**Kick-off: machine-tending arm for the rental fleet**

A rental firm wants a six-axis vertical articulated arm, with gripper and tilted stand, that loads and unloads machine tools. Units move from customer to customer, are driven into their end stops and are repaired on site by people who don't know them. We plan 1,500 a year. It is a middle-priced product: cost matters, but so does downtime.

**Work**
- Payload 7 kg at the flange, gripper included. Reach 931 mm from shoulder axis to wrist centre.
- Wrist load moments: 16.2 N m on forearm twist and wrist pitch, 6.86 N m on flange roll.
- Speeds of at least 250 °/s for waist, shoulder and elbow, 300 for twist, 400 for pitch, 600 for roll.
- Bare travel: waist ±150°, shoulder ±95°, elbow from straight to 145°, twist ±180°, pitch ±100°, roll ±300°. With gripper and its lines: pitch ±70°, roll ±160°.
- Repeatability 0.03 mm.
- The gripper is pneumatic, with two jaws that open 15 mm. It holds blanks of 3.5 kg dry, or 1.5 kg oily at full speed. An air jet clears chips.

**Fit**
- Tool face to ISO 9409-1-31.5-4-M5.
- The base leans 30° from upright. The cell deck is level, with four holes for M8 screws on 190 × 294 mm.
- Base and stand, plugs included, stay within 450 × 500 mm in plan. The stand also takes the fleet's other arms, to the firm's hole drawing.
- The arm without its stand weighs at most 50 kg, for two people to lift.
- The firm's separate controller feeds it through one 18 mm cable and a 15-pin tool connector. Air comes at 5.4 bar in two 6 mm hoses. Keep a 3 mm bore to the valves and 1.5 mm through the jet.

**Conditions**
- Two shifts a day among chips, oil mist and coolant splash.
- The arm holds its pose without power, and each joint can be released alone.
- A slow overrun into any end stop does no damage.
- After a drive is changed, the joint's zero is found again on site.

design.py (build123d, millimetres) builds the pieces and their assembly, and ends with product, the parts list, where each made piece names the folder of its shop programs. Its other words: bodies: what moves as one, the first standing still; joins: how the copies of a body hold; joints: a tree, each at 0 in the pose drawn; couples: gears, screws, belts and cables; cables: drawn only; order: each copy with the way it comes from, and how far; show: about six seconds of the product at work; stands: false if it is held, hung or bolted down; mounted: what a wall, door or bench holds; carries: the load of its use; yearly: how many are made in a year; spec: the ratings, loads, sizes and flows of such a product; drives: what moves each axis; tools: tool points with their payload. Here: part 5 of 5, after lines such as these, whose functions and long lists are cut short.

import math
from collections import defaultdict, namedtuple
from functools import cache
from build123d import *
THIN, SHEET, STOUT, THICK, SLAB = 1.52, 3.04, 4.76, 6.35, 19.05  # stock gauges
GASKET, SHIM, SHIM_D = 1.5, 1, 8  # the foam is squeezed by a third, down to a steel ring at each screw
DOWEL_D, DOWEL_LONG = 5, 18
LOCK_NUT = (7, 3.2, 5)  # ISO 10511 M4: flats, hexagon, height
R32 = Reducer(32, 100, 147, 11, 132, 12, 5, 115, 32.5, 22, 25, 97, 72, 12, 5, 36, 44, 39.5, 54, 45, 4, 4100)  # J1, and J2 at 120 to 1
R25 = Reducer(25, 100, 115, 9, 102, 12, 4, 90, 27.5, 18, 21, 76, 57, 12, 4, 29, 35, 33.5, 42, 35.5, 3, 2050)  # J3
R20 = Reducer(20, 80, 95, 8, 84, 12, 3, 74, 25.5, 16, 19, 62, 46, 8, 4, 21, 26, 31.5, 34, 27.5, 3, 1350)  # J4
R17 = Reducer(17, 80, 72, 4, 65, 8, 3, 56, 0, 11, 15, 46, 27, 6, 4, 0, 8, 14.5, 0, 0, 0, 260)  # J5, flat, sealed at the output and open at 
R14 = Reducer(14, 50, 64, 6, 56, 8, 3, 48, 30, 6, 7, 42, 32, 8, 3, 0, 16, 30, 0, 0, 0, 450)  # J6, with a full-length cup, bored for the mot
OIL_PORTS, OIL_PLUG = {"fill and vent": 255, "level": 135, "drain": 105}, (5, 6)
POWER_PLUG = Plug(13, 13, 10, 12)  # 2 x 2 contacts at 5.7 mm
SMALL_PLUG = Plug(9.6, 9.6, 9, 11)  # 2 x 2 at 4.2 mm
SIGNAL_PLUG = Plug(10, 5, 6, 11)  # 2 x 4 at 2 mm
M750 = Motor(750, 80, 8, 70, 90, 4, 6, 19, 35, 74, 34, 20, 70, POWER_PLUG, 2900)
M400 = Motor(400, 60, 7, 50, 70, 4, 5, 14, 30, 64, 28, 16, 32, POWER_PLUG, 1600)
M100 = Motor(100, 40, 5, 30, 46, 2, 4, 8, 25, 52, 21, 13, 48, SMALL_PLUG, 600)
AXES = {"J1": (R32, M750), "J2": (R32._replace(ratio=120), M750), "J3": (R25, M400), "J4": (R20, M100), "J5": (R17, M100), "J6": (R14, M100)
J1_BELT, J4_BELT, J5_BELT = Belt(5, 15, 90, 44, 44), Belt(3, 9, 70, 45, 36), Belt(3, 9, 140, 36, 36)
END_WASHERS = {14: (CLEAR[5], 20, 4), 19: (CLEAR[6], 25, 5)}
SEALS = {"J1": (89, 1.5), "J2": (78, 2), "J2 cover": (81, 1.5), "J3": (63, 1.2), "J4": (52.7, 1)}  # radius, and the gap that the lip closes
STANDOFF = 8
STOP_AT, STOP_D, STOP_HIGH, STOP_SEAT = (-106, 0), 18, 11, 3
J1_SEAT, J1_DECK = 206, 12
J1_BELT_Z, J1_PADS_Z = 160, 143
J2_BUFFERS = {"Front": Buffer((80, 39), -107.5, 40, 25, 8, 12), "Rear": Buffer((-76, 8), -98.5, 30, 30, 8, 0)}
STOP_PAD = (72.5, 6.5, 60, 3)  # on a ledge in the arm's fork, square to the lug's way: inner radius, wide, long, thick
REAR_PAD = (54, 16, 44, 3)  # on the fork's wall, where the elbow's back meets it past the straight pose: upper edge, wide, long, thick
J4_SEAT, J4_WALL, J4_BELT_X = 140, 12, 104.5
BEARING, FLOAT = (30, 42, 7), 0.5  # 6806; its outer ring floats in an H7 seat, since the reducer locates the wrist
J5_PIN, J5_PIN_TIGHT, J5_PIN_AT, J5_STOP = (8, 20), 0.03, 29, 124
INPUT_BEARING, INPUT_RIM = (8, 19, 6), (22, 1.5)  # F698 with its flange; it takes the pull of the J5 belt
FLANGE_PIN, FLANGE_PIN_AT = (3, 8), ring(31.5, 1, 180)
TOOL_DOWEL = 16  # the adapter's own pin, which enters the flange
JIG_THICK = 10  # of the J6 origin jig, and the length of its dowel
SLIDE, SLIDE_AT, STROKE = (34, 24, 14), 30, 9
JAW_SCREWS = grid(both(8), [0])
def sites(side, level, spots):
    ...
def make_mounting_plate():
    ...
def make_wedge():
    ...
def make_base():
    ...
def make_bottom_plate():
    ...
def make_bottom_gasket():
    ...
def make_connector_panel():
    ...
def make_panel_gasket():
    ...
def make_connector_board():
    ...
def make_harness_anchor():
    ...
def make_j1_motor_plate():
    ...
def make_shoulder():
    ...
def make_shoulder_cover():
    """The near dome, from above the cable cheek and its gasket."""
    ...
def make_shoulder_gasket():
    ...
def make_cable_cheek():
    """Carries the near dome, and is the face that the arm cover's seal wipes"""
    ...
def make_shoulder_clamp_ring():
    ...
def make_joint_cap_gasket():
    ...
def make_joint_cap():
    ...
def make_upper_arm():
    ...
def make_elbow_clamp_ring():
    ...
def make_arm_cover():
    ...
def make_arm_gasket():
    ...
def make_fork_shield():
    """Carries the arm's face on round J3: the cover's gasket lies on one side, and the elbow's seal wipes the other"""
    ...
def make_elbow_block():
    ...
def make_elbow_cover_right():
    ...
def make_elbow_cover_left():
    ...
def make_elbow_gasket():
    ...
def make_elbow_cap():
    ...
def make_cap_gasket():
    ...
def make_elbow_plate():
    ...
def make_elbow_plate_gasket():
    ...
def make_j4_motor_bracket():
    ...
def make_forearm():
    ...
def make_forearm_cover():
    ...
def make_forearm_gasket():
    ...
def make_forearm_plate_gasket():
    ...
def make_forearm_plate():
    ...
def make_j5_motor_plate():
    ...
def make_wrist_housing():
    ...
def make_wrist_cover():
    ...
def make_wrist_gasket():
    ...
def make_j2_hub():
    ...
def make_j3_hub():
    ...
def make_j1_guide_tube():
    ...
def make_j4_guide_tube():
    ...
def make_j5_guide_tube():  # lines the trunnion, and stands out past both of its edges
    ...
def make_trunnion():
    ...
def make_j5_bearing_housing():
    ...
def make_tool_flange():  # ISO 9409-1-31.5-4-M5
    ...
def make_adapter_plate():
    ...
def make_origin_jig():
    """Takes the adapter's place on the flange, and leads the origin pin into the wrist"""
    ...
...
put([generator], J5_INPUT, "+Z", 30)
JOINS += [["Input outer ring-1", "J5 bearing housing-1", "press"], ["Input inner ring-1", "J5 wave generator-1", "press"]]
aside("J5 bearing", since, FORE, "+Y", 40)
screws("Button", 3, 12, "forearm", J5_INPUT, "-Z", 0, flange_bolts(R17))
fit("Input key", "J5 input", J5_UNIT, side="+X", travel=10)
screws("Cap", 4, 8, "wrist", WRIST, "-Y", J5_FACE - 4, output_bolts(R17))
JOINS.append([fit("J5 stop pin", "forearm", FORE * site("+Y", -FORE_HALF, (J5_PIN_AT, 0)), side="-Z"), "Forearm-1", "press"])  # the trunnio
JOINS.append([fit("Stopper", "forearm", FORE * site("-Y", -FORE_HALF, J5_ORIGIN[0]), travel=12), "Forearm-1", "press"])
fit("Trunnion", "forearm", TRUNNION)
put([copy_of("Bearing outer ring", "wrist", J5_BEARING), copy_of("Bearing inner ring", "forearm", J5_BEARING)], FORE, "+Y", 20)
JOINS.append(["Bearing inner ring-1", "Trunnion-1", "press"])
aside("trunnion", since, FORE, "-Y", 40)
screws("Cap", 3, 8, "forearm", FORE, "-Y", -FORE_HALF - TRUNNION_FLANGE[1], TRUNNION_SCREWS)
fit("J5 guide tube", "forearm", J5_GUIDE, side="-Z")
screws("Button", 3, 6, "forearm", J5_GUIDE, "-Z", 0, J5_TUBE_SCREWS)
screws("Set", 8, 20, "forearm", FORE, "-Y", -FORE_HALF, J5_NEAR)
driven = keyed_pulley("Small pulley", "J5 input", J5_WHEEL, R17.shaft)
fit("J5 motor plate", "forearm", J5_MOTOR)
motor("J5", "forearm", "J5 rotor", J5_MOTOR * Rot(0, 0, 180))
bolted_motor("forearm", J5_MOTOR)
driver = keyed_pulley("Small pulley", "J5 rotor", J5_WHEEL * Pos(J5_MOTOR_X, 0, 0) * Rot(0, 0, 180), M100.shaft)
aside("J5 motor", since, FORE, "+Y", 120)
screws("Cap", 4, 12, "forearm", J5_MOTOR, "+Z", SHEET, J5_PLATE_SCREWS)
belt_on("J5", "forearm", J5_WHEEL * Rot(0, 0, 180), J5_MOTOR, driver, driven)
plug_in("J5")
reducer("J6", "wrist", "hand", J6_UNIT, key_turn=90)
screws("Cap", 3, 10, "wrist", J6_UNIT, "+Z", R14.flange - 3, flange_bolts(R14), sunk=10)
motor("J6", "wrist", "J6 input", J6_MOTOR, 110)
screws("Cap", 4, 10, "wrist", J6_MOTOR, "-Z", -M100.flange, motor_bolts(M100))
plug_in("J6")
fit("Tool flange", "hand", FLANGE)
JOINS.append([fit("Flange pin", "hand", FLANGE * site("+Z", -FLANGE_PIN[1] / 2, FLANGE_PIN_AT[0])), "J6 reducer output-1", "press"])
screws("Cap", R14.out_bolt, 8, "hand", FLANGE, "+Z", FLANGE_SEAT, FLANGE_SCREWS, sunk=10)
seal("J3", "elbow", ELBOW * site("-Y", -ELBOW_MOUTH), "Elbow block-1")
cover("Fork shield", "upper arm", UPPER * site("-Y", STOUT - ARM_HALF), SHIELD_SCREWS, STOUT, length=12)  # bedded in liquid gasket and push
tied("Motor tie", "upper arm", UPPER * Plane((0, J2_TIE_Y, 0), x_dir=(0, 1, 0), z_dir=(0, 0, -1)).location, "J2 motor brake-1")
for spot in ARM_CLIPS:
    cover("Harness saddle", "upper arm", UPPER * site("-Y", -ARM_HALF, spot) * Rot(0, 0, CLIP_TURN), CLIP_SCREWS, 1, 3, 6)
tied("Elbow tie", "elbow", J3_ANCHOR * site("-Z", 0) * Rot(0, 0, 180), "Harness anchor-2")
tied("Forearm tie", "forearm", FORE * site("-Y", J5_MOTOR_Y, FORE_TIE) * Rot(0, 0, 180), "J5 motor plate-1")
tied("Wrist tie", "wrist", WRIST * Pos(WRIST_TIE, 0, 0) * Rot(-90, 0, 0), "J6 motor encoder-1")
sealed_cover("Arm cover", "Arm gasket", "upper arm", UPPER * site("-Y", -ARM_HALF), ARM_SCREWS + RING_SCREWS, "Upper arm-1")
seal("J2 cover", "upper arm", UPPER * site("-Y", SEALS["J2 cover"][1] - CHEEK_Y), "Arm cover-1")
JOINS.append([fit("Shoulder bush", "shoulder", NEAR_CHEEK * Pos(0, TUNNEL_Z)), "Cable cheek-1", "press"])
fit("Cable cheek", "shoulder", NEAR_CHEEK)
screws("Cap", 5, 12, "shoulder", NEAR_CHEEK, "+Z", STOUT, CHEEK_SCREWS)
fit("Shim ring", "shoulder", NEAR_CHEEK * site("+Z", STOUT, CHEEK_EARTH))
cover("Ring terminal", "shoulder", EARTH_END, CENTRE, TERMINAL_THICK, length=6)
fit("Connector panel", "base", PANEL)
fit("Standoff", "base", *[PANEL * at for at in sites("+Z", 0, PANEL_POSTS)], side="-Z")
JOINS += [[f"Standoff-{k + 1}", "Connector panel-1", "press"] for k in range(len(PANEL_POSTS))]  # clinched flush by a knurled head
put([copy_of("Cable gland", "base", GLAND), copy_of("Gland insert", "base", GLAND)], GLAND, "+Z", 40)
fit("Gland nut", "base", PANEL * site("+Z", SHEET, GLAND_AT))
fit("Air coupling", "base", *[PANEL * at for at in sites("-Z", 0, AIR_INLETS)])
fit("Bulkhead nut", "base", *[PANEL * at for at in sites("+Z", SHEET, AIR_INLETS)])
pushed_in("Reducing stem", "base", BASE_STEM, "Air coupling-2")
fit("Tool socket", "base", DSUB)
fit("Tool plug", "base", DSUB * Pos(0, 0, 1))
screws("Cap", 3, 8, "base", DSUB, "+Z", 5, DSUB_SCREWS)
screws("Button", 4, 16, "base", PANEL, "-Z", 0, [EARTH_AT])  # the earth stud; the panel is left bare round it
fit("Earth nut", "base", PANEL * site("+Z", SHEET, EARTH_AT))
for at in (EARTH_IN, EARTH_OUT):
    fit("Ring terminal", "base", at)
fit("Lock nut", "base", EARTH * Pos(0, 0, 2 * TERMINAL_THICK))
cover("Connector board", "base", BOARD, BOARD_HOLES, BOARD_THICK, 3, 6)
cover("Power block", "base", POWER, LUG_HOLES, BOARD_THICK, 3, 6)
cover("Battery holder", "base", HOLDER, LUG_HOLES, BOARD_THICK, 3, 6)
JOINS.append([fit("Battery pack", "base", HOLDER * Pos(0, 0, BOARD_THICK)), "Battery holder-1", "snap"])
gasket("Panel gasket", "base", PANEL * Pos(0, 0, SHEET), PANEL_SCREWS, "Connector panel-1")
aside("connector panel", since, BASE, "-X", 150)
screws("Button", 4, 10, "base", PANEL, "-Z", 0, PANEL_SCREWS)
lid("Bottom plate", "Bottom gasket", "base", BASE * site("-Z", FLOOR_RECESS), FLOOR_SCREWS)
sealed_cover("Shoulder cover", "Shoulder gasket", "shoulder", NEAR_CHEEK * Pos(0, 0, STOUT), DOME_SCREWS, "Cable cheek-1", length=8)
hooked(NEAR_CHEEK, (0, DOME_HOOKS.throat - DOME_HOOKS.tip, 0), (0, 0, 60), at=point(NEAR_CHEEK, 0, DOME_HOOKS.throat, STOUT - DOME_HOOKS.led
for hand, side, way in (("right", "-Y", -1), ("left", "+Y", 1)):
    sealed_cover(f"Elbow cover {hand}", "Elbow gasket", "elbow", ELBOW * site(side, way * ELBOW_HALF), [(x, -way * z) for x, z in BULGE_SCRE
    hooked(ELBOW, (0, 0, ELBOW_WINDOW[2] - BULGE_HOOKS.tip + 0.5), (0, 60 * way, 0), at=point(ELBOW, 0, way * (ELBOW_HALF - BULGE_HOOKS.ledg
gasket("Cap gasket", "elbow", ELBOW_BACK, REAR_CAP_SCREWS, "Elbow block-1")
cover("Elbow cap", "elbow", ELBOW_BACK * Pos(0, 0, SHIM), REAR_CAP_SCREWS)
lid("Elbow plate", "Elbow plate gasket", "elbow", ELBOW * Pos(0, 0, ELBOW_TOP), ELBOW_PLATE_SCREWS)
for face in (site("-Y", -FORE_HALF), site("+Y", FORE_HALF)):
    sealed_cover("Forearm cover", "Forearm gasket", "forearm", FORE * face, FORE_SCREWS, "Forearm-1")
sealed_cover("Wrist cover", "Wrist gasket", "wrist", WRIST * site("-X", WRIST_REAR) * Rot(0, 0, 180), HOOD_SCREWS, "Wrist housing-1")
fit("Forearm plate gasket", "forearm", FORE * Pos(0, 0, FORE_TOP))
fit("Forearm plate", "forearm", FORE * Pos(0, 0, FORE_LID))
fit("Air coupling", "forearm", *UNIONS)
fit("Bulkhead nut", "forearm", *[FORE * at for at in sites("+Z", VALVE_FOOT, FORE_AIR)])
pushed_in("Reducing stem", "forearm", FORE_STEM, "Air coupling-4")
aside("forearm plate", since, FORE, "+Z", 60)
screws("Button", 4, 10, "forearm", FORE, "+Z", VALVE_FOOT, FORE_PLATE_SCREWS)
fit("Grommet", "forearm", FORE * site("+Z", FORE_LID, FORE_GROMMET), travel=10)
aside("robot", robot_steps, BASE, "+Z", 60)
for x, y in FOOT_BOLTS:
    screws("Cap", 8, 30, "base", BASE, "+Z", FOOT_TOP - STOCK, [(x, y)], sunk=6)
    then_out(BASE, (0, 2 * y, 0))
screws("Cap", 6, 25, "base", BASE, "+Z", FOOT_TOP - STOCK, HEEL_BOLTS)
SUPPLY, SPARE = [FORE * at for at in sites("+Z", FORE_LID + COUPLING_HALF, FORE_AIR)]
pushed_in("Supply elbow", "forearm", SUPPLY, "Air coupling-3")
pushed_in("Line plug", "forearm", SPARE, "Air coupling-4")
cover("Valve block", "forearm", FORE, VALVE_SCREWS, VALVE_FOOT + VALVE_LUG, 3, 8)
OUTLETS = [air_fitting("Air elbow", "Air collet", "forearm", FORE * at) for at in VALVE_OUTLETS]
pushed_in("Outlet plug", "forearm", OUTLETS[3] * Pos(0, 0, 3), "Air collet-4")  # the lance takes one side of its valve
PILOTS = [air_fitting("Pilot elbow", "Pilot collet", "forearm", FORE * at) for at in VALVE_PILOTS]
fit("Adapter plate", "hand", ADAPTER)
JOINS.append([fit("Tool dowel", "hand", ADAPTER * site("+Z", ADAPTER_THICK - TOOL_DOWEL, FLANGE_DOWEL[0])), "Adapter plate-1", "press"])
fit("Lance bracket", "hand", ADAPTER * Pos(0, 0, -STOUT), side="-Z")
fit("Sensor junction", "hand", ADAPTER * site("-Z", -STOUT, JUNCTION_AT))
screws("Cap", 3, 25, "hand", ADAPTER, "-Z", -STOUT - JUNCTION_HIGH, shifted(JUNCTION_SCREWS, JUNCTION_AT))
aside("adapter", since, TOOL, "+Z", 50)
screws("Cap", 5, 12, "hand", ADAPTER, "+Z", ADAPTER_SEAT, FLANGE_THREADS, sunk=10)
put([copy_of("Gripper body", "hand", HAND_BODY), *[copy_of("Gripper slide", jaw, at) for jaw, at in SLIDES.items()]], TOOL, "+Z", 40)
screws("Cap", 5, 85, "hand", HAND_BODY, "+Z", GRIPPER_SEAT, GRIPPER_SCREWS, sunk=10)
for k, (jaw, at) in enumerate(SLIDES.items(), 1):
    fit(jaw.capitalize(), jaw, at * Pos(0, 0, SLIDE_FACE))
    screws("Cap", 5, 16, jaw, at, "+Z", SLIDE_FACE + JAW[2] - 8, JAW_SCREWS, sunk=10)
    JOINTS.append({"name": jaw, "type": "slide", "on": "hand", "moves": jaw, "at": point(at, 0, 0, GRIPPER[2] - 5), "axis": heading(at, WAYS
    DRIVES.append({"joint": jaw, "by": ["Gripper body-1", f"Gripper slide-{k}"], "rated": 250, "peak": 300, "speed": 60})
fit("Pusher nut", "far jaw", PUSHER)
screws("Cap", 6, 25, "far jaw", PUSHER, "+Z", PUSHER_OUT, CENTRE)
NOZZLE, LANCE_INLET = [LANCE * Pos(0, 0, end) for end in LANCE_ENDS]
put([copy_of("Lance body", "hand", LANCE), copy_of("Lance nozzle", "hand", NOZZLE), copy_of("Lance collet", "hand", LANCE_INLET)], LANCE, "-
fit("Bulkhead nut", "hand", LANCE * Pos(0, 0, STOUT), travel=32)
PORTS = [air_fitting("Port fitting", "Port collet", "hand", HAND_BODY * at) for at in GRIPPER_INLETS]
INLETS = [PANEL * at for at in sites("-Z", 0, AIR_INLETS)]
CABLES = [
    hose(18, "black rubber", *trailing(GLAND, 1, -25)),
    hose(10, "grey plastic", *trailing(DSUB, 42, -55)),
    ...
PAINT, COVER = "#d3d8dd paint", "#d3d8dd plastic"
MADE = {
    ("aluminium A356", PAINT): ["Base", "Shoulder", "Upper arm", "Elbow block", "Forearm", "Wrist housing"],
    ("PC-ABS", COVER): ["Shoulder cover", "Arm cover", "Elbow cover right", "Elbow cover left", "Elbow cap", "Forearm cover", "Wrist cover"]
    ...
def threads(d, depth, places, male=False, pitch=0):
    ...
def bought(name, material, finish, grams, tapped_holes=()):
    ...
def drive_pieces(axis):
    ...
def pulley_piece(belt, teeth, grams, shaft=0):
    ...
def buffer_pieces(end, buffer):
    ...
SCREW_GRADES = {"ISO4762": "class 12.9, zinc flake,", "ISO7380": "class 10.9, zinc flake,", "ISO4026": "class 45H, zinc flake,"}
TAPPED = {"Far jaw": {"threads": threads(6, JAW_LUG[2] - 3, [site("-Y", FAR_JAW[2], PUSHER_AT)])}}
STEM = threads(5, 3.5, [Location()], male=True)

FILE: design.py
GRIPPER_NAME, LANCE_NAME = "pneumatic parallel gripper cylinder, two jaws, 18 mm stroke, 6 bar", "air lance with push-in bulkhead M12"
BOUGHT = {
    **{name: piece for axis in AXES for name, piece in drive_pieces(axis).items()},
    **{name: {"bought": f"{standard} M{d}x{length} {SCREW_GRADES[standard]} with locking patch", "finish": "zinc steel"} for name, (standard, d, length) in SCREWS.items()},
    **{f"{axis} belt": {**bought(f"timing belt round-tooth {belt.pitch} mm, {belt.width} wide, endless, {belt.pitch * belt.teeth} long, {belt.teeth} teeth", "rubber", "black rubber", grams), "flexible": True}
       for axis, belt, grams in (("J1", J1_BELT, 23), ("J4", J4_BELT, 5), ("J5", J5_BELT, 9))},
    **{f"{axis} dust seal": bought(f"axial lip seal, NBR, {2 * r:.0f} mm", "rubber NBR", "black rubber", 0.07 * r) for axis, (r, _) in SEALS.items()},
    "J1 reducer pulley": pulley_piece(J1_BELT, J1_BELT.driven, 110),
    "J1 motor pulley": pulley_piece(J1_BELT, J1_BELT.driver, 150, M750.shaft),
    "J4 reducer pulley": pulley_piece(J4_BELT, J4_BELT.driven, 28),
    "Small pulley": pulley_piece(J5_BELT, J5_BELT.driver, 25, M100.shaft),
    "Motor plug": bought("keyed, latching motor power plug, 4 poles at 5.7 mm, 600 V 23 A", "PBT-GF30", "black plastic", 7),
    "Small motor plug": bought("keyed, latching motor power plug, 4 poles at 4.2 mm, 600 V 9 A", "PBT-GF30", "black plastic", 3),
    "Signal plug": bought("keyed, latching brake and encoder plug, 8 poles at 2 mm, 50 V 3 A", "PBT-GF30", "white plastic", 2),
    "Input inner ring": bought("flanged ball bearing F698-2RS, 8 x 19 x 6", "bearing steel", "bright steel", 2),
    "Input outer ring": bought("flanged ball bearing F698-2RS, 8 x 19 x 6", "bearing steel", "bright steel", 6),
    "Input key": bought("parallel key JIS B 1301, 3 x 3 x 10", "steel C45", "bright steel", 0.7),
    **{name: piece for end, buffer in J2_BUFFERS.items() for name, piece in buffer_pieces(end, buffer).items()},
    "Stop pad": bought("self-adhesive urethane bumper strip 60 x 6.5 x 3, 95 Shore A", "TPU", "black rubber", 1.4),
    "Rear stop pad": bought("self-adhesive urethane bumper strip 44 x 16 x 3, 95 Shore A", "TPU", "black rubber", 2.5),
    "Window plug": bought("rubber blanking plug for a 54 mm hole", "rubber NBR", "grey rubber", 11),
    "J5 stop pin": bought("hardened dowel pin 8 m6 x 20, steel, ISO 8734", "hardened steel, 60 HRC", "ground steel", 7.9),
    "J5 bumper": bought("urethane bumper 9.5 x 6.5, 70 Shore D", "TPU", "black rubber", 0.6),
    "Oil plug": bought("hexagon socket oil plug M5 x 6, precoated with sealant", "steel", "zinc steel", 0.6, threads(*OIL_PLUG, [Location()], male=True)),
    "J2 end washer": bought("hardened shaft end washer 6.6 x 25 x 5", "steel C45", "blackened steel", 18),
    "J3 end washer": bought("hardened shaft end washer 5.5 x 20 x 4", "steel C45", "blackened steel", 9),
    "Bearing inner ring": bought("ball bearing 6806-2RS, 30 x 42 x 7", "bearing steel", "bright steel", 10),
    "Bearing outer ring": bought("ball bearing 6806-2RS, 30 x 42 x 7", "bearing steel", "bright steel", 16),
    "Stop buffer": bought("urethane buffer 18 x 11, bonded to a steel ring", "TPU", "white plastic", 2),
    "Stop ring": bought("urethane buffer 18 x 11, bonded to a steel ring", "steel", "zinc steel", 3),
    "Stopper": bought("rubber stopper for a 5 mm hole", "rubber NBR", "grey rubber", 0.3),
    "Lock nut": {"bought": "ISO10511 M4"},
    "Earth nut": {"bought": "ISO4032 M4"},
    "Pusher nut": {"bought": "ISO4032 M6"},
    "Shim ring": bought("shim ring DIN 988, 4 x 8 x 1", "steel", "zinc steel", 0.3),
    "Ring terminal": bought("insulated earth lug with a 4.3 mm ring, for 2.5 mm2", "copper", "tin", 1),

    **{f"{place} tie": {**bought("cable tie 4.8 x 200, nylon, 220 N", "PA6", "white plastic", 1), "flexible": True} for place in ("Base", "Elbow", "Forearm", "Wrist")},
    "Motor tie": {**bought("cable tie 4.8 x 370, nylon, 220 N", "PA6", "white plastic", 2), "flexible": True},
    "Shoulder bush": bought("split rubber grommet for fourteen lines, 32 mm hole, 4.8 mm panel", "rubber NBR", "black rubber", 8),
    "Power block": bought("plug-in terminal block with earth bar, six keyed 4-pole plugs, 600 V, 23 A and 9 A", "PA6", "green plastic", 70),
    "Battery holder": bought("clip-in battery holder", "ABS", "black plastic", 5),
    "Dowel": bought("slotted spring pin ISO 8752 5 x 18, heavy duty, 17.54 kN", "spring steel", "oiled spring steel", 1.6),
    "Flange pin": bought("slotted spring pin ISO 8752 3 x 8, heavy duty, 6.32 kN", "spring steel", "oiled spring steel", 0.3),
    "Tool dowel": {"bought": "ISO2338 5x16"},
    "Jig dowel": {"bought": "ISO2338 5x10"},
    "Standoff": bought("blind clinch standoff M3, knurled, painted with the panel", "steel", PAINT, 1, threads(3, 6, [Pos(0, 0, SHEET + STANDOFF)])),
    "Battery pack": bought("lithium battery pack 3.6 V, three half-AA cells side by side, sleeved, with lead and plug", "PVC", "blue plastic", 32),
    "Cable gland": bought("brass cable gland M40 x 1.5 for 18 mm cable", "brass", "chrome", 140, threads(40, 10, [Location()], True, 1.5)),
    "Gland insert": bought("brass cable gland M40 x 1.5 for 18 mm cable", "PA6", "white plastic", 14),
    "Gland nut": bought("gland locknut M40 x 1.5", "brass", "nickel", 24, threads(40, 5, [Pos(0, 0, 5)], pitch=1.5)),
    "Air coupling": bought("push-in bulkhead union for 6 mm tube", "brass", "nickel", 18, threads(12, 14, [Location()], True, 1)),
    "Bulkhead nut": bought("panel nut M12 x 1", "brass", "nickel", 2, threads(12, 4, [Pos(0, 0, 4)], pitch=1)),
    "Tool socket": bought("D-sub panel socket, 15 pins", "steel", "zinc steel", 8),
    "Tool plug": bought("D-sub plug with metal hood, 15 pins", "zinc", "nickel", 45),
    "Harness saddle": bought("cable saddle 24 x 15, two holes", "PA6", "white plastic", 1),
    "Grommet": bought("sealing rubber grommet 9 x 4 x 3", "rubber", "black rubber", 0.5),
    "Valve block": bought("solenoid valve manifold, two 5/2 valves with silencer and sensor terminals, 24 V 0.8 W", "aluminium", "white plastic", 380, threads(5, 5, VALVE_OUTLETS + VALVE_PILOTS)),
    "Supply elbow": bought("push-in stem elbow for 6 mm tube", "PBT-GF30", "black plastic", 3),
    "Reducing stem": bought("push-in reducing fitting, 6 mm stem to 4 mm tube", "PBT-GF30", "black plastic", 2),
    "Line plug": bought("blanking plug for a 6 mm push-in fitting", "acetal (POM)", "white plastic", 1),
    "Outlet plug": bought("blanking plug for a 4 mm push-in fitting", "brass", "nickel", 3),
    "Air elbow": bought("push-in swivel elbow M5", "PBT-GF30", "black plastic", 4, STEM),
    "Air collet": bought("push-in swivel elbow M5", "acetal (POM)", "#2448d8 plastic", 0.3),
    "Pilot elbow": bought("push-in swivel elbow M5 for pilot air", "PBT-GF30", "white plastic", 4, STEM),
    "Pilot collet": bought("push-in swivel elbow M5 for pilot air", "acetal (POM)", "white plastic", 0.3),
    "Port fitting": bought("push-in fitting M5 for 4 mm tube", "brass", "nickel", 5, STEM),
    "Port collet": bought("push-in fitting M5 for 4 mm tube", "acetal (POM)", "#f0601e plastic", 0.3),
    "Gripper body": bought(GRIPPER_NAME, "aluminium", "black paint", 1500, threads(5, 10, GRIPPER_INLETS)),
    "Gripper slide": bought(GRIPPER_NAME, "steel", "bright steel", 100, threads(5, 8, sites("+Z", SLIDE_FACE, JAW_SCREWS))),
    "Sensor junction": bought("sensor junction block, two ports, 24 V", "PA6", "#f0601e plastic", 12),
    "Lance body": bought(LANCE_NAME, "brass", "brass", 36, threads(12, LANCE_THREAD, [Pos(0, 0, LANCE_THREAD)], True, 1)),
    "Lance nozzle": bought(LANCE_NAME, "acetal (POM)", "black plastic", 4),
    "Lance collet": bought(LANCE_NAME, "acetal (POM)", "#2448d8 plastic", 0.3),
}


def copies(name, piece):
    return [place * piece for place in PLACES[name]]


if __name__ == "__main__":
    assembly = Compound(children=[
        *copies("Wedge", make_wedge()),  # Wedge
        *copies("Mounting plate", make_mounting_plate()),  # Mounting plate
        *copies("Cap screw M8x20", make_screw("ISO4762", 8, 20)),  # Cap screw M8x20
        *copies("Origin jig", make_origin_jig()),  # Origin jig
        *copies("Jig dowel", make_dowel(DOWEL_D, JIG_THICK)),  # Jig dowel
        *copies("Base", make_base()),  # Base
        *copies("J1 reducer housing", make_reducer_housing(R32)),  # J1 reducer housing
        *copies("J1 reducer output", make_reducer_output(R32)),  # J1 reducer output
        *copies("J1 wave generator", make_wave_generator(R32)),  # J1 wave generator
        *copies("Cap screw M5x20", make_screw("ISO4762", 5, 20)),  # Cap screw M5x20
        *copies("J1 reducer pulley", make_pulley(J1_BELT, J1_BELT.driven, unit=R32, seat=J1_SEAT - R32.end - J1_BELT_Z)),  # J1 reducer pulley
        *copies("Cap screw M4x20", make_screw("ISO4762", 4, 20)),  # Cap screw M4x20
        *copies("J1 motor plate", make_j1_motor_plate()),  # J1 motor plate
        *copies("J1 motor stator", make_motor_stator(M750)),  # J1 motor stator
        *copies("J1 motor rotor", make_motor_rotor(M750)),  # J1 motor rotor
        *copies("J1 motor brake", make_motor_brake(M750)),  # J1 motor brake
        *copies("J1 motor encoder", make_motor_encoder(M750)),  # J1 motor encoder
        *copies("Cap screw M6x16", make_screw("ISO4762", 6, 16)),  # Cap screw M6x16
        *copies("J1 motor pulley", make_pulley(J1_BELT, J1_BELT.driver, M750.shaft)),  # J1 motor pulley
        *copies("Set screw M5x20", make_screw("ISO4026", 5, 20)),  # Set screw M5x20
        *copies("Cap screw M5x16", make_screw("ISO4762", 5, 16)),  # Cap screw M5x16
        *copies("J1 belt", make_belt(J1_BELT)),  # J1 belt
        *copies("Motor plug", make_plug(POWER_PLUG)),  # Motor plug
        *copies("Small motor plug", make_plug(SMALL_PLUG)),  # Small motor plug
        *copies("Signal plug", make_plug(SIGNAL_PLUG)),  # Signal plug
        *copies("Harness anchor", make_harness_anchor()),  # Harness anchor
        *copies("Base tie", make_harness_tie("J1")),  # Base tie
        *copies("Set screw M4x5", make_screw("ISO4026", 4, 5)),  # Set screw M4x5
        *copies("Bottom plate", make_bottom_plate()),  # Bottom plate
        *copies("Bottom gasket", make_bottom_gasket()),  # Bottom gasket
        *copies("Button screw M4x8", make_screw("ISO7380", 4, 8)),  # Button screw M4x8
        *copies("Cap screw M8x30", make_screw("ISO4762", 8, 30)),  # Cap screw M8x30
        *copies("Cap screw M6x25", make_screw("ISO4762", 6, 25)),  # Cap screw M6x25
        *copies("J1 dust seal", make_dust_seal(*SEALS["J1"])),  # J1 dust seal
        *copies("Shoulder", make_shoulder()),  # Shoulder
        *copies("Shoulder clamp ring", make_shoulder_clamp_ring()),  # Shoulder clamp ring
        *copies("J1 guide tube", make_j1_guide_tube()),  # J1 guide tube
        *copies("Cap screw M3x8", make_screw("ISO4762", 3, 8)),  # Cap screw M3x8
        *copies("Joint cap", make_joint_cap()),  # Joint cap
        *copies("Joint cap gasket", make_joint_cap_gasket()),  # Joint cap gasket
        *copies("Button screw M3x6", make_screw("ISO7380", 3, 6)),  # Button screw M3x6
        *copies("Button screw M4x6", make_screw("ISO7380", 4, 6)),  # Button screw M4x6
        *copies("Stopper", make_stopper()),  # Stopper
        *copies("Stop ring", make_ring(8.2, STOP_RING, STOP_SEAT)),  # Stop ring
        *copies("Stop buffer", make_stop_buffer()),  # Stop buffer
        *copies("Cap screw M8x16", make_screw("ISO4762", 8, 16)),  # Cap screw M8x16
        *copies("Front buffer stud", make_buffer_stud(J2_BUFFERS["Front"])),  # Front buffer stud
        *copies("Front buffer pad", make_buffer_pad(J2_BUFFERS["Front"])),  # Front buffer pad
        *copies("Rear buffer stud", make_buffer_stud(J2_BUFFERS["Rear"])),  # Rear buffer stud
        *copies("Rear buffer pad", make_buffer_pad(J2_BUFFERS["Rear"])),  # Rear buffer pad
        *copies("Upper arm", make_upper_arm()),  # Upper arm
        *copies("Stop pad", make_stop_pad(STOP_PAD)),  # Stop pad
        *copies("Rear stop pad", make_stop_pad(REAR_PAD)),  # Rear stop pad
        *copies("Elbow clamp ring", make_elbow_clamp_ring()),  # Elbow clamp ring
        *copies("J2 reducer housing", make_reducer_housing(R32)),  # J2 reducer housing
        *copies("J2 reducer output", make_reducer_output(R32, oiled=True)),  # J2 reducer output
        *copies("J2 wave generator", make_wave_generator(R32)),  # J2 wave generator
        *copies("J2 hub", make_j2_hub()),  # J2 hub
        *copies("J2 end washer", make_ring(*END_WASHERS[M750.shaft])),  # J2 end washer
        *copies("Oil plug", make_screw("ISO4026", *OIL_PLUG)),  # Oil plug
        *copies("Cap screw M4x8", make_screw("ISO4762", 4, 8)),  # Cap screw M4x8
        *copies("J2 motor stator", make_motor_stator(M750)),  # J2 motor stator
        *copies("J2 motor rotor", make_motor_rotor(M750)),  # J2 motor rotor
        *copies("J2 motor brake", make_motor_brake(M750)),  # J2 motor brake
        *copies("J2 motor encoder", make_motor_encoder(M750)),  # J2 motor encoder
        *copies("J2 dust seal", make_dust_seal(*SEALS["J2"])),  # J2 dust seal
        *copies("Elbow block", make_elbow_block()),  # Elbow block
        *copies("J3 reducer housing", make_reducer_housing(R25)),  # J3 reducer housing
        *copies("J3 reducer output", make_reducer_output(R25, oiled=True)),  # J3 reducer output
        *copies("J3 wave generator", make_wave_generator(R25)),  # J3 wave generator
        *copies("Cap screw M4x16", make_screw("ISO4762", 4, 16)),  # Cap screw M4x16
        *copies("J3 hub", make_j3_hub()),  # J3 hub
        *copies("J3 end washer", make_ring(*END_WASHERS[M400.shaft])),  # J3 end washer
        *copies("J3 motor stator", make_motor_stator(M400)),  # J3 motor stator
        *copies("J3 motor rotor", make_motor_rotor(M400)),  # J3 motor rotor
        *copies("J3 motor brake", make_motor_brake(M400)),  # J3 motor brake
        *copies("J3 motor encoder", make_motor_encoder(M400)),  # J3 motor encoder
        *copies("J4 reducer housing", make_reducer_housing(R20)),  # J4 reducer housing
        *copies("J4 reducer output", make_reducer_output(R20)),  # J4 reducer output
        *copies("J4 wave generator", make_wave_generator(R20)),  # J4 wave generator
        *copies("Cap screw M3x16", make_screw("ISO4762", 3, 16)),  # Cap screw M3x16
        *copies("J4 reducer pulley", make_pulley(J4_BELT, J4_BELT.driven, unit=R20, seat=J4_SEAT - R20.end - J4_BELT_X)),  # J4 reducer pulley
        *copies("Cap screw M3x14", make_screw("ISO4762", 3, 14)),  # Cap screw M3x14
        *copies("J4 motor bracket", make_j4_motor_bracket()),  # J4 motor bracket
        *copies("J4 motor stator", make_motor_stator(M100)),  # J4 motor stator
        *copies("J4 motor rotor", make_motor_rotor(M100)),  # J4 motor rotor
        *copies("J4 motor brake", make_motor_brake(M100)),  # J4 motor brake
        *copies("J4 motor encoder", make_motor_encoder(M100)),  # J4 motor encoder
        *copies("Cap screw M4x14", make_screw("ISO4762", 4, 14)),  # Cap screw M4x14
        *copies("Lock nut", make_lock_nut()),  # Lock nut
        *copies("Small pulley", make_pulley(J5_BELT, J5_BELT.driver, M100.shaft)),  # Small pulley
        *copies("Set screw M3x10", make_screw("ISO4026", 3, 10)),  # Set screw M3x10
        *copies("Cap screw M4x12", make_screw("ISO4762", 4, 12)),  # Cap screw M4x12
        *copies("J4 belt", make_belt(J4_BELT)),  # J4 belt
        *copies("J4 dust seal", make_dust_seal(*SEALS["J4"])),  # J4 dust seal
        *copies("Forearm", make_forearm()),  # Forearm
        *copies("Cap screw M4x25", make_screw("ISO4762", 4, 25)),  # Cap screw M4x25
        *copies("J4 guide tube", make_j4_guide_tube()),  # J4 guide tube
        *copies("Window plug", make_window_plug()),  # Window plug
        *copies("Wrist housing", make_wrist_housing()),  # Wrist housing
        *copies("J5 reducer housing", make_reducer_housing(R17)),  # J5 reducer housing
        *copies("J5 reducer output", make_reducer_output(R17)),  # J5 reducer output
        *copies("J5 wave generator", make_wave_generator(R17)),  # J5 wave generator
        *copies("J5 bearing housing", make_j5_bearing_housing()),  # J5 bearing housing
        *copies("Input outer ring", make_input_outer_ring()),  # Input outer ring
        *copies("Input inner ring", make_ring(INPUT_BEARING[0], INPUT_BEARING[0] + 3, INPUT_BEARING[2])),  # Input inner ring
        *copies("Input key", make_input_key()),  # Input key
        *copies("Button screw M3x12", make_screw("ISO7380", 3, 12)),  # Button screw M3x12
        *copies("Cap screw M3x10", make_screw("ISO4762", 3, 10)),  # Cap screw M3x10
        *copies("Trunnion", make_trunnion()),  # Trunnion
        *copies("J5 guide tube", make_j5_guide_tube()),  # J5 guide tube
        *copies("J5 stop pin", make_dowel(*J5_PIN)),  # J5 stop pin
        *copies("J5 bumper", make_j5_bumper()),  # J5 bumper
        *copies("Set screw M8x20", make_screw("ISO4026", 8, 20)),  # Set screw M8x20
        *copies("Bearing outer ring", make_ring(BEARING[0] + 4.1, *BEARING[1:])),  # Bearing outer ring
        *copies("Bearing inner ring", make_ring(BEARING[0], BEARING[0] + 4, BEARING[2])),  # Bearing inner ring
        *copies("J5 motor plate", make_j5_motor_plate()),  # J5 motor plate
        *copies("J5 motor stator", make_motor_stator(M100)),  # J5 motor stator
        *copies("J5 motor rotor", make_motor_rotor(M100)),  # J5 motor rotor
        *copies("J5 motor brake", make_motor_brake(M100)),  # J5 motor brake
        *copies("J5 motor encoder", make_motor_encoder(M100)),  # J5 motor encoder
        *copies("J5 belt", make_belt(J5_BELT)),  # J5 belt
        *copies("J6 reducer housing", make_reducer_housing(R14)),  # J6 reducer housing
        *copies("J6 reducer output", make_reducer_output(R14)),  # J6 reducer output
        *copies("J6 wave generator", make_wave_generator(R14)),  # J6 wave generator
        *copies("J6 motor stator", make_motor_stator(M100)),  # J6 motor stator
        *copies("J6 motor rotor", make_motor_rotor(M100)),  # J6 motor rotor
        *copies("J6 motor brake", make_motor_brake(M100)),  # J6 motor brake
        *copies("J6 motor encoder", make_motor_encoder(M100)),  # J6 motor encoder
        *copies("Cap screw M4x10", make_screw("ISO4762", 4, 10)),  # Cap screw M4x10
        *copies("Dowel", make_spring_dowel(DOWEL_D, DOWEL_LONG)),  # Dowel
        *copies("Flange pin", make_spring_dowel(*FLANGE_PIN)),  # Flange pin
        *copies("Tool flange", make_tool_flange()),  # Tool flange
        *copies("Fork shield", make_fork_shield()),  # Fork shield
        *copies("J3 dust seal", make_dust_seal(*SEALS["J3"])),  # J3 dust seal
        *copies("Button screw M4x12", make_screw("ISO7380", 4, 12)),  # Button screw M4x12
        *copies("Wrist tie", make_wrist_tie()),  # Wrist tie
        *copies("Motor tie", make_motor_tie()),  # Motor tie
        *copies("Elbow tie", make_harness_tie("J3")),  # Elbow tie
        *copies("Forearm tie", make_harness_tie("J4")),  # Forearm tie
        *copies("Harness saddle", make_harness_saddle()),  # Harness saddle
        *copies("Connector panel", make_connector_panel()),  # Connector panel
        *copies("Standoff", make_standoff()),  # Standoff
        *copies("Cable gland", make_cable_gland()),  # Cable gland
        *copies("Gland insert", make_gland_insert()),  # Gland insert
        *copies("Gland nut", make_nut(40, 46, 5)),  # Gland nut
        *copies("Air coupling", make_air_coupling()),  # Air coupling
        *copies("Bulkhead nut", make_nut(12, 14, 4)),  # Bulkhead nut
        *copies("Reducing stem", make_reducing_stem()),  # Reducing stem
        *copies("Tool socket", make_dsub_socket()),  # Tool socket
        *copies("Tool plug", make_dsub_plug()),  # Tool plug
        *copies("Button screw M4x16", make_screw("ISO7380", 4, 16)),  # Button screw M4x16
        *copies("Earth nut", make_nut(4, *LOCK_NUT[:2])),  # Earth nut
        *copies("Ring terminal", make_ring_terminal()),  # Ring terminal
        *copies("Connector board", make_connector_board()),  # Connector board
        *copies("Power block", make_power_block()),  # Power block
        *copies("Battery holder", make_battery_holder()),  # Battery holder
        *copies("Battery pack", make_battery_pack()),  # Battery pack
        *copies("Panel gasket", make_panel_gasket()),  # Panel gasket
        *copies("Shim ring", make_ring(4.1, SHIM_D, SHIM, 0.1)),  # Shim ring
        *copies("Button screw M4x10", make_screw("ISO7380", 4, 10)),  # Button screw M4x10
        *copies("Arm cover", make_arm_cover()),  # Arm cover
        *copies("Arm gasket", make_arm_gasket()),  # Arm gasket
        *copies("J2 cover dust seal", make_dust_seal(*SEALS["J2 cover"])),  # J2 cover dust seal
        *copies("Shoulder bush", make_harness_bush(STOUT)),  # Shoulder bush
        *copies("Cable cheek", make_cable_cheek()),  # Cable cheek
        *copies("Cap screw M5x12", make_screw("ISO4762", 5, 12)),  # Cap screw M5x12
        *copies("Shoulder cover", make_shoulder_cover()),  # Shoulder cover
        *copies("Elbow cover right", make_elbow_cover_right()),  # Elbow cover right
        *copies("Elbow cover left", make_elbow_cover_left()),  # Elbow cover left
        *copies("Cap gasket", make_cap_gasket()),  # Cap gasket
        *copies("Elbow cap", make_elbow_cap()),  # Elbow cap
        *copies("Elbow plate", make_elbow_plate()),  # Elbow plate
        *copies("Forearm cover", make_forearm_cover()),  # Forearm cover
        *copies("Wrist cover", make_wrist_cover()),  # Wrist cover
        *copies("Shoulder gasket", make_shoulder_gasket()),  # Shoulder gasket
        *copies("Elbow gasket", make_elbow_gasket()),  # Elbow gasket
        *copies("Elbow plate gasket", make_elbow_plate_gasket()),  # Elbow plate gasket
        *copies("Forearm gasket", make_forearm_gasket()),  # Forearm gasket
        *copies("Wrist gasket", make_wrist_gasket()),  # Wrist gasket
        *copies("Forearm plate gasket", make_forearm_plate_gasket()),  # Forearm plate gasket
        *copies("Forearm plate", make_forearm_plate()),  # Forearm plate
        *copies("Grommet", make_grommet()),  # Grommet
        *copies("Supply elbow", make_supply_elbow()),  # Supply elbow
        *copies("Line plug", make_blanking_plug(6, 18)),  # Line plug

        *copies("Valve block", make_valve_block()),  # Valve block
        *copies("Button screw M3x8", make_screw("ISO7380", 3, 8)),  # Button screw M3x8
        *copies("Air elbow", make_air_elbow()),  # Air elbow
        *copies("Air collet", make_collet()),  # Air collet
        *copies("Outlet plug", make_blanking_plug(4.2, 10)),  # Outlet plug
        *copies("Pilot elbow", make_air_elbow()),  # Pilot elbow
        *copies("Pilot collet", make_collet()),  # Pilot collet
        *copies("Adapter plate", make_adapter_plate()),  # Adapter plate
        *copies("Tool dowel", make_dowel(DOWEL_D, TOOL_DOWEL)),  # Tool dowel
        *copies("Lance bracket", make_lance_bracket()),  # Lance bracket
        *copies("Sensor junction", make_junction_block()),  # Sensor junction
        *copies("Cap screw M3x25", make_screw("ISO4762", 3, 25)),  # Cap screw M3x25
        *copies("Gripper body", make_gripper_body()),  # Gripper body
        *copies("Gripper slide", make_gripper_slide()),  # Gripper slide
        *copies("Cap screw M5x85", make_screw("ISO4762", 5, 85)),  # Cap screw M5x85
        *copies("Far jaw", make_far_jaw()),  # Far jaw
        *copies("Near jaw", make_near_jaw()),  # Near jaw
        *copies("Pusher nut", make_nut(6, 10, 5.2)),  # Pusher nut
        *copies("Lance body", make_lance_body()),  # Lance body
        *copies("Lance nozzle", make_lance_nozzle()),  # Lance nozzle
        *copies("Lance collet", make_collet()),  # Lance collet
        *copies("Port fitting", make_air_fitting()),  # Port fitting
        *copies("Port collet", make_collet()),  # Port collet
    ])

product = {
    "name": "Six-axis industrial robot, 7 kg, 931 mm reach, with gripper on a tilted plate",
    "yearly": 1500,
    "pieces": {**{name: {"folder": name.lower().replace(" ", "_"), "material": material, "finish": finish, **TAPPED.get(name, {})} for (material, finish), names in MADE.items() for name in names}, **BOUGHT},
    "bodies": dict(BODIES),
    "joins": JOINS,
    "joints": JOINTS,
    "couples": COUPLES,
    "drives": DRIVES,
    "tools": [{"on": "Tool flange-1", "at": list(TOOL.position), "payload_kg": 7}],  # the gripper is part of it
    "cables": CABLES,
    "order": ORDER,
    "show": [
        {"move": {"J1": 35, "J2": 50, "J3": -40, "J4": 18, "J5": -10, "J6": 60}, "seconds": 1.3},
        {"move": {"J1": 35, "J2": 75, "J3": -42, "J4": 18, "J5": -33, "J6": 60}, "seconds": 0.7},
        {"move": {"far jaw": STROKE, "near jaw": STROKE}, "seconds": 0.4},
        {"move": {"J1": 10, "J2": 30, "J3": -35, "J4": 0, "J5": 0, "J6": 0}, "seconds": 0.9},
        {"move": {"J1": 175, "J2": 25, "J3": -70, "J4": 70, "J5": -35, "J6": -160}, "seconds": 1.6},
        {"move": {"far jaw": 0, "near jaw": 0}, "seconds": 0.4},
        {"move": {axis: 0 for axis in AXES}, "seconds": 1.5},
    ],
    "carries": [{"on": ["Tool flange-1"], "newtons": 69}],
    "stands": False,
    "mounted": ["Wedge-1", "Wedge-2"],  # by two M8 screws each, from under the deck of the cell
    "spec": {
        "grams": 41000 + 28000 + 2700,
        "mates": [["Tool flange-1", "PCD 31.5"]],
        "loads": [{"joint": axis, "newton_metres": load} for axis, load in (("J4", 16.2), ("J5", 16.2), ("J6", 6.86))],
        "flows": [{"of": "air", "bar": 5.4, "in": point(INLETS[0], 0, 0, 10), "out": point(SUPPLY, 10, 0, SUPPLY_HIGH), "bore": 3},
                  {"of": "air", "bar": 5.4, "in": point(LANCE_INLET, 0, 0, 1), "out": point(NOZZLE, 0, 0, 2 - NOZZLE_LONG), "bore": 1.5}],
    },
}
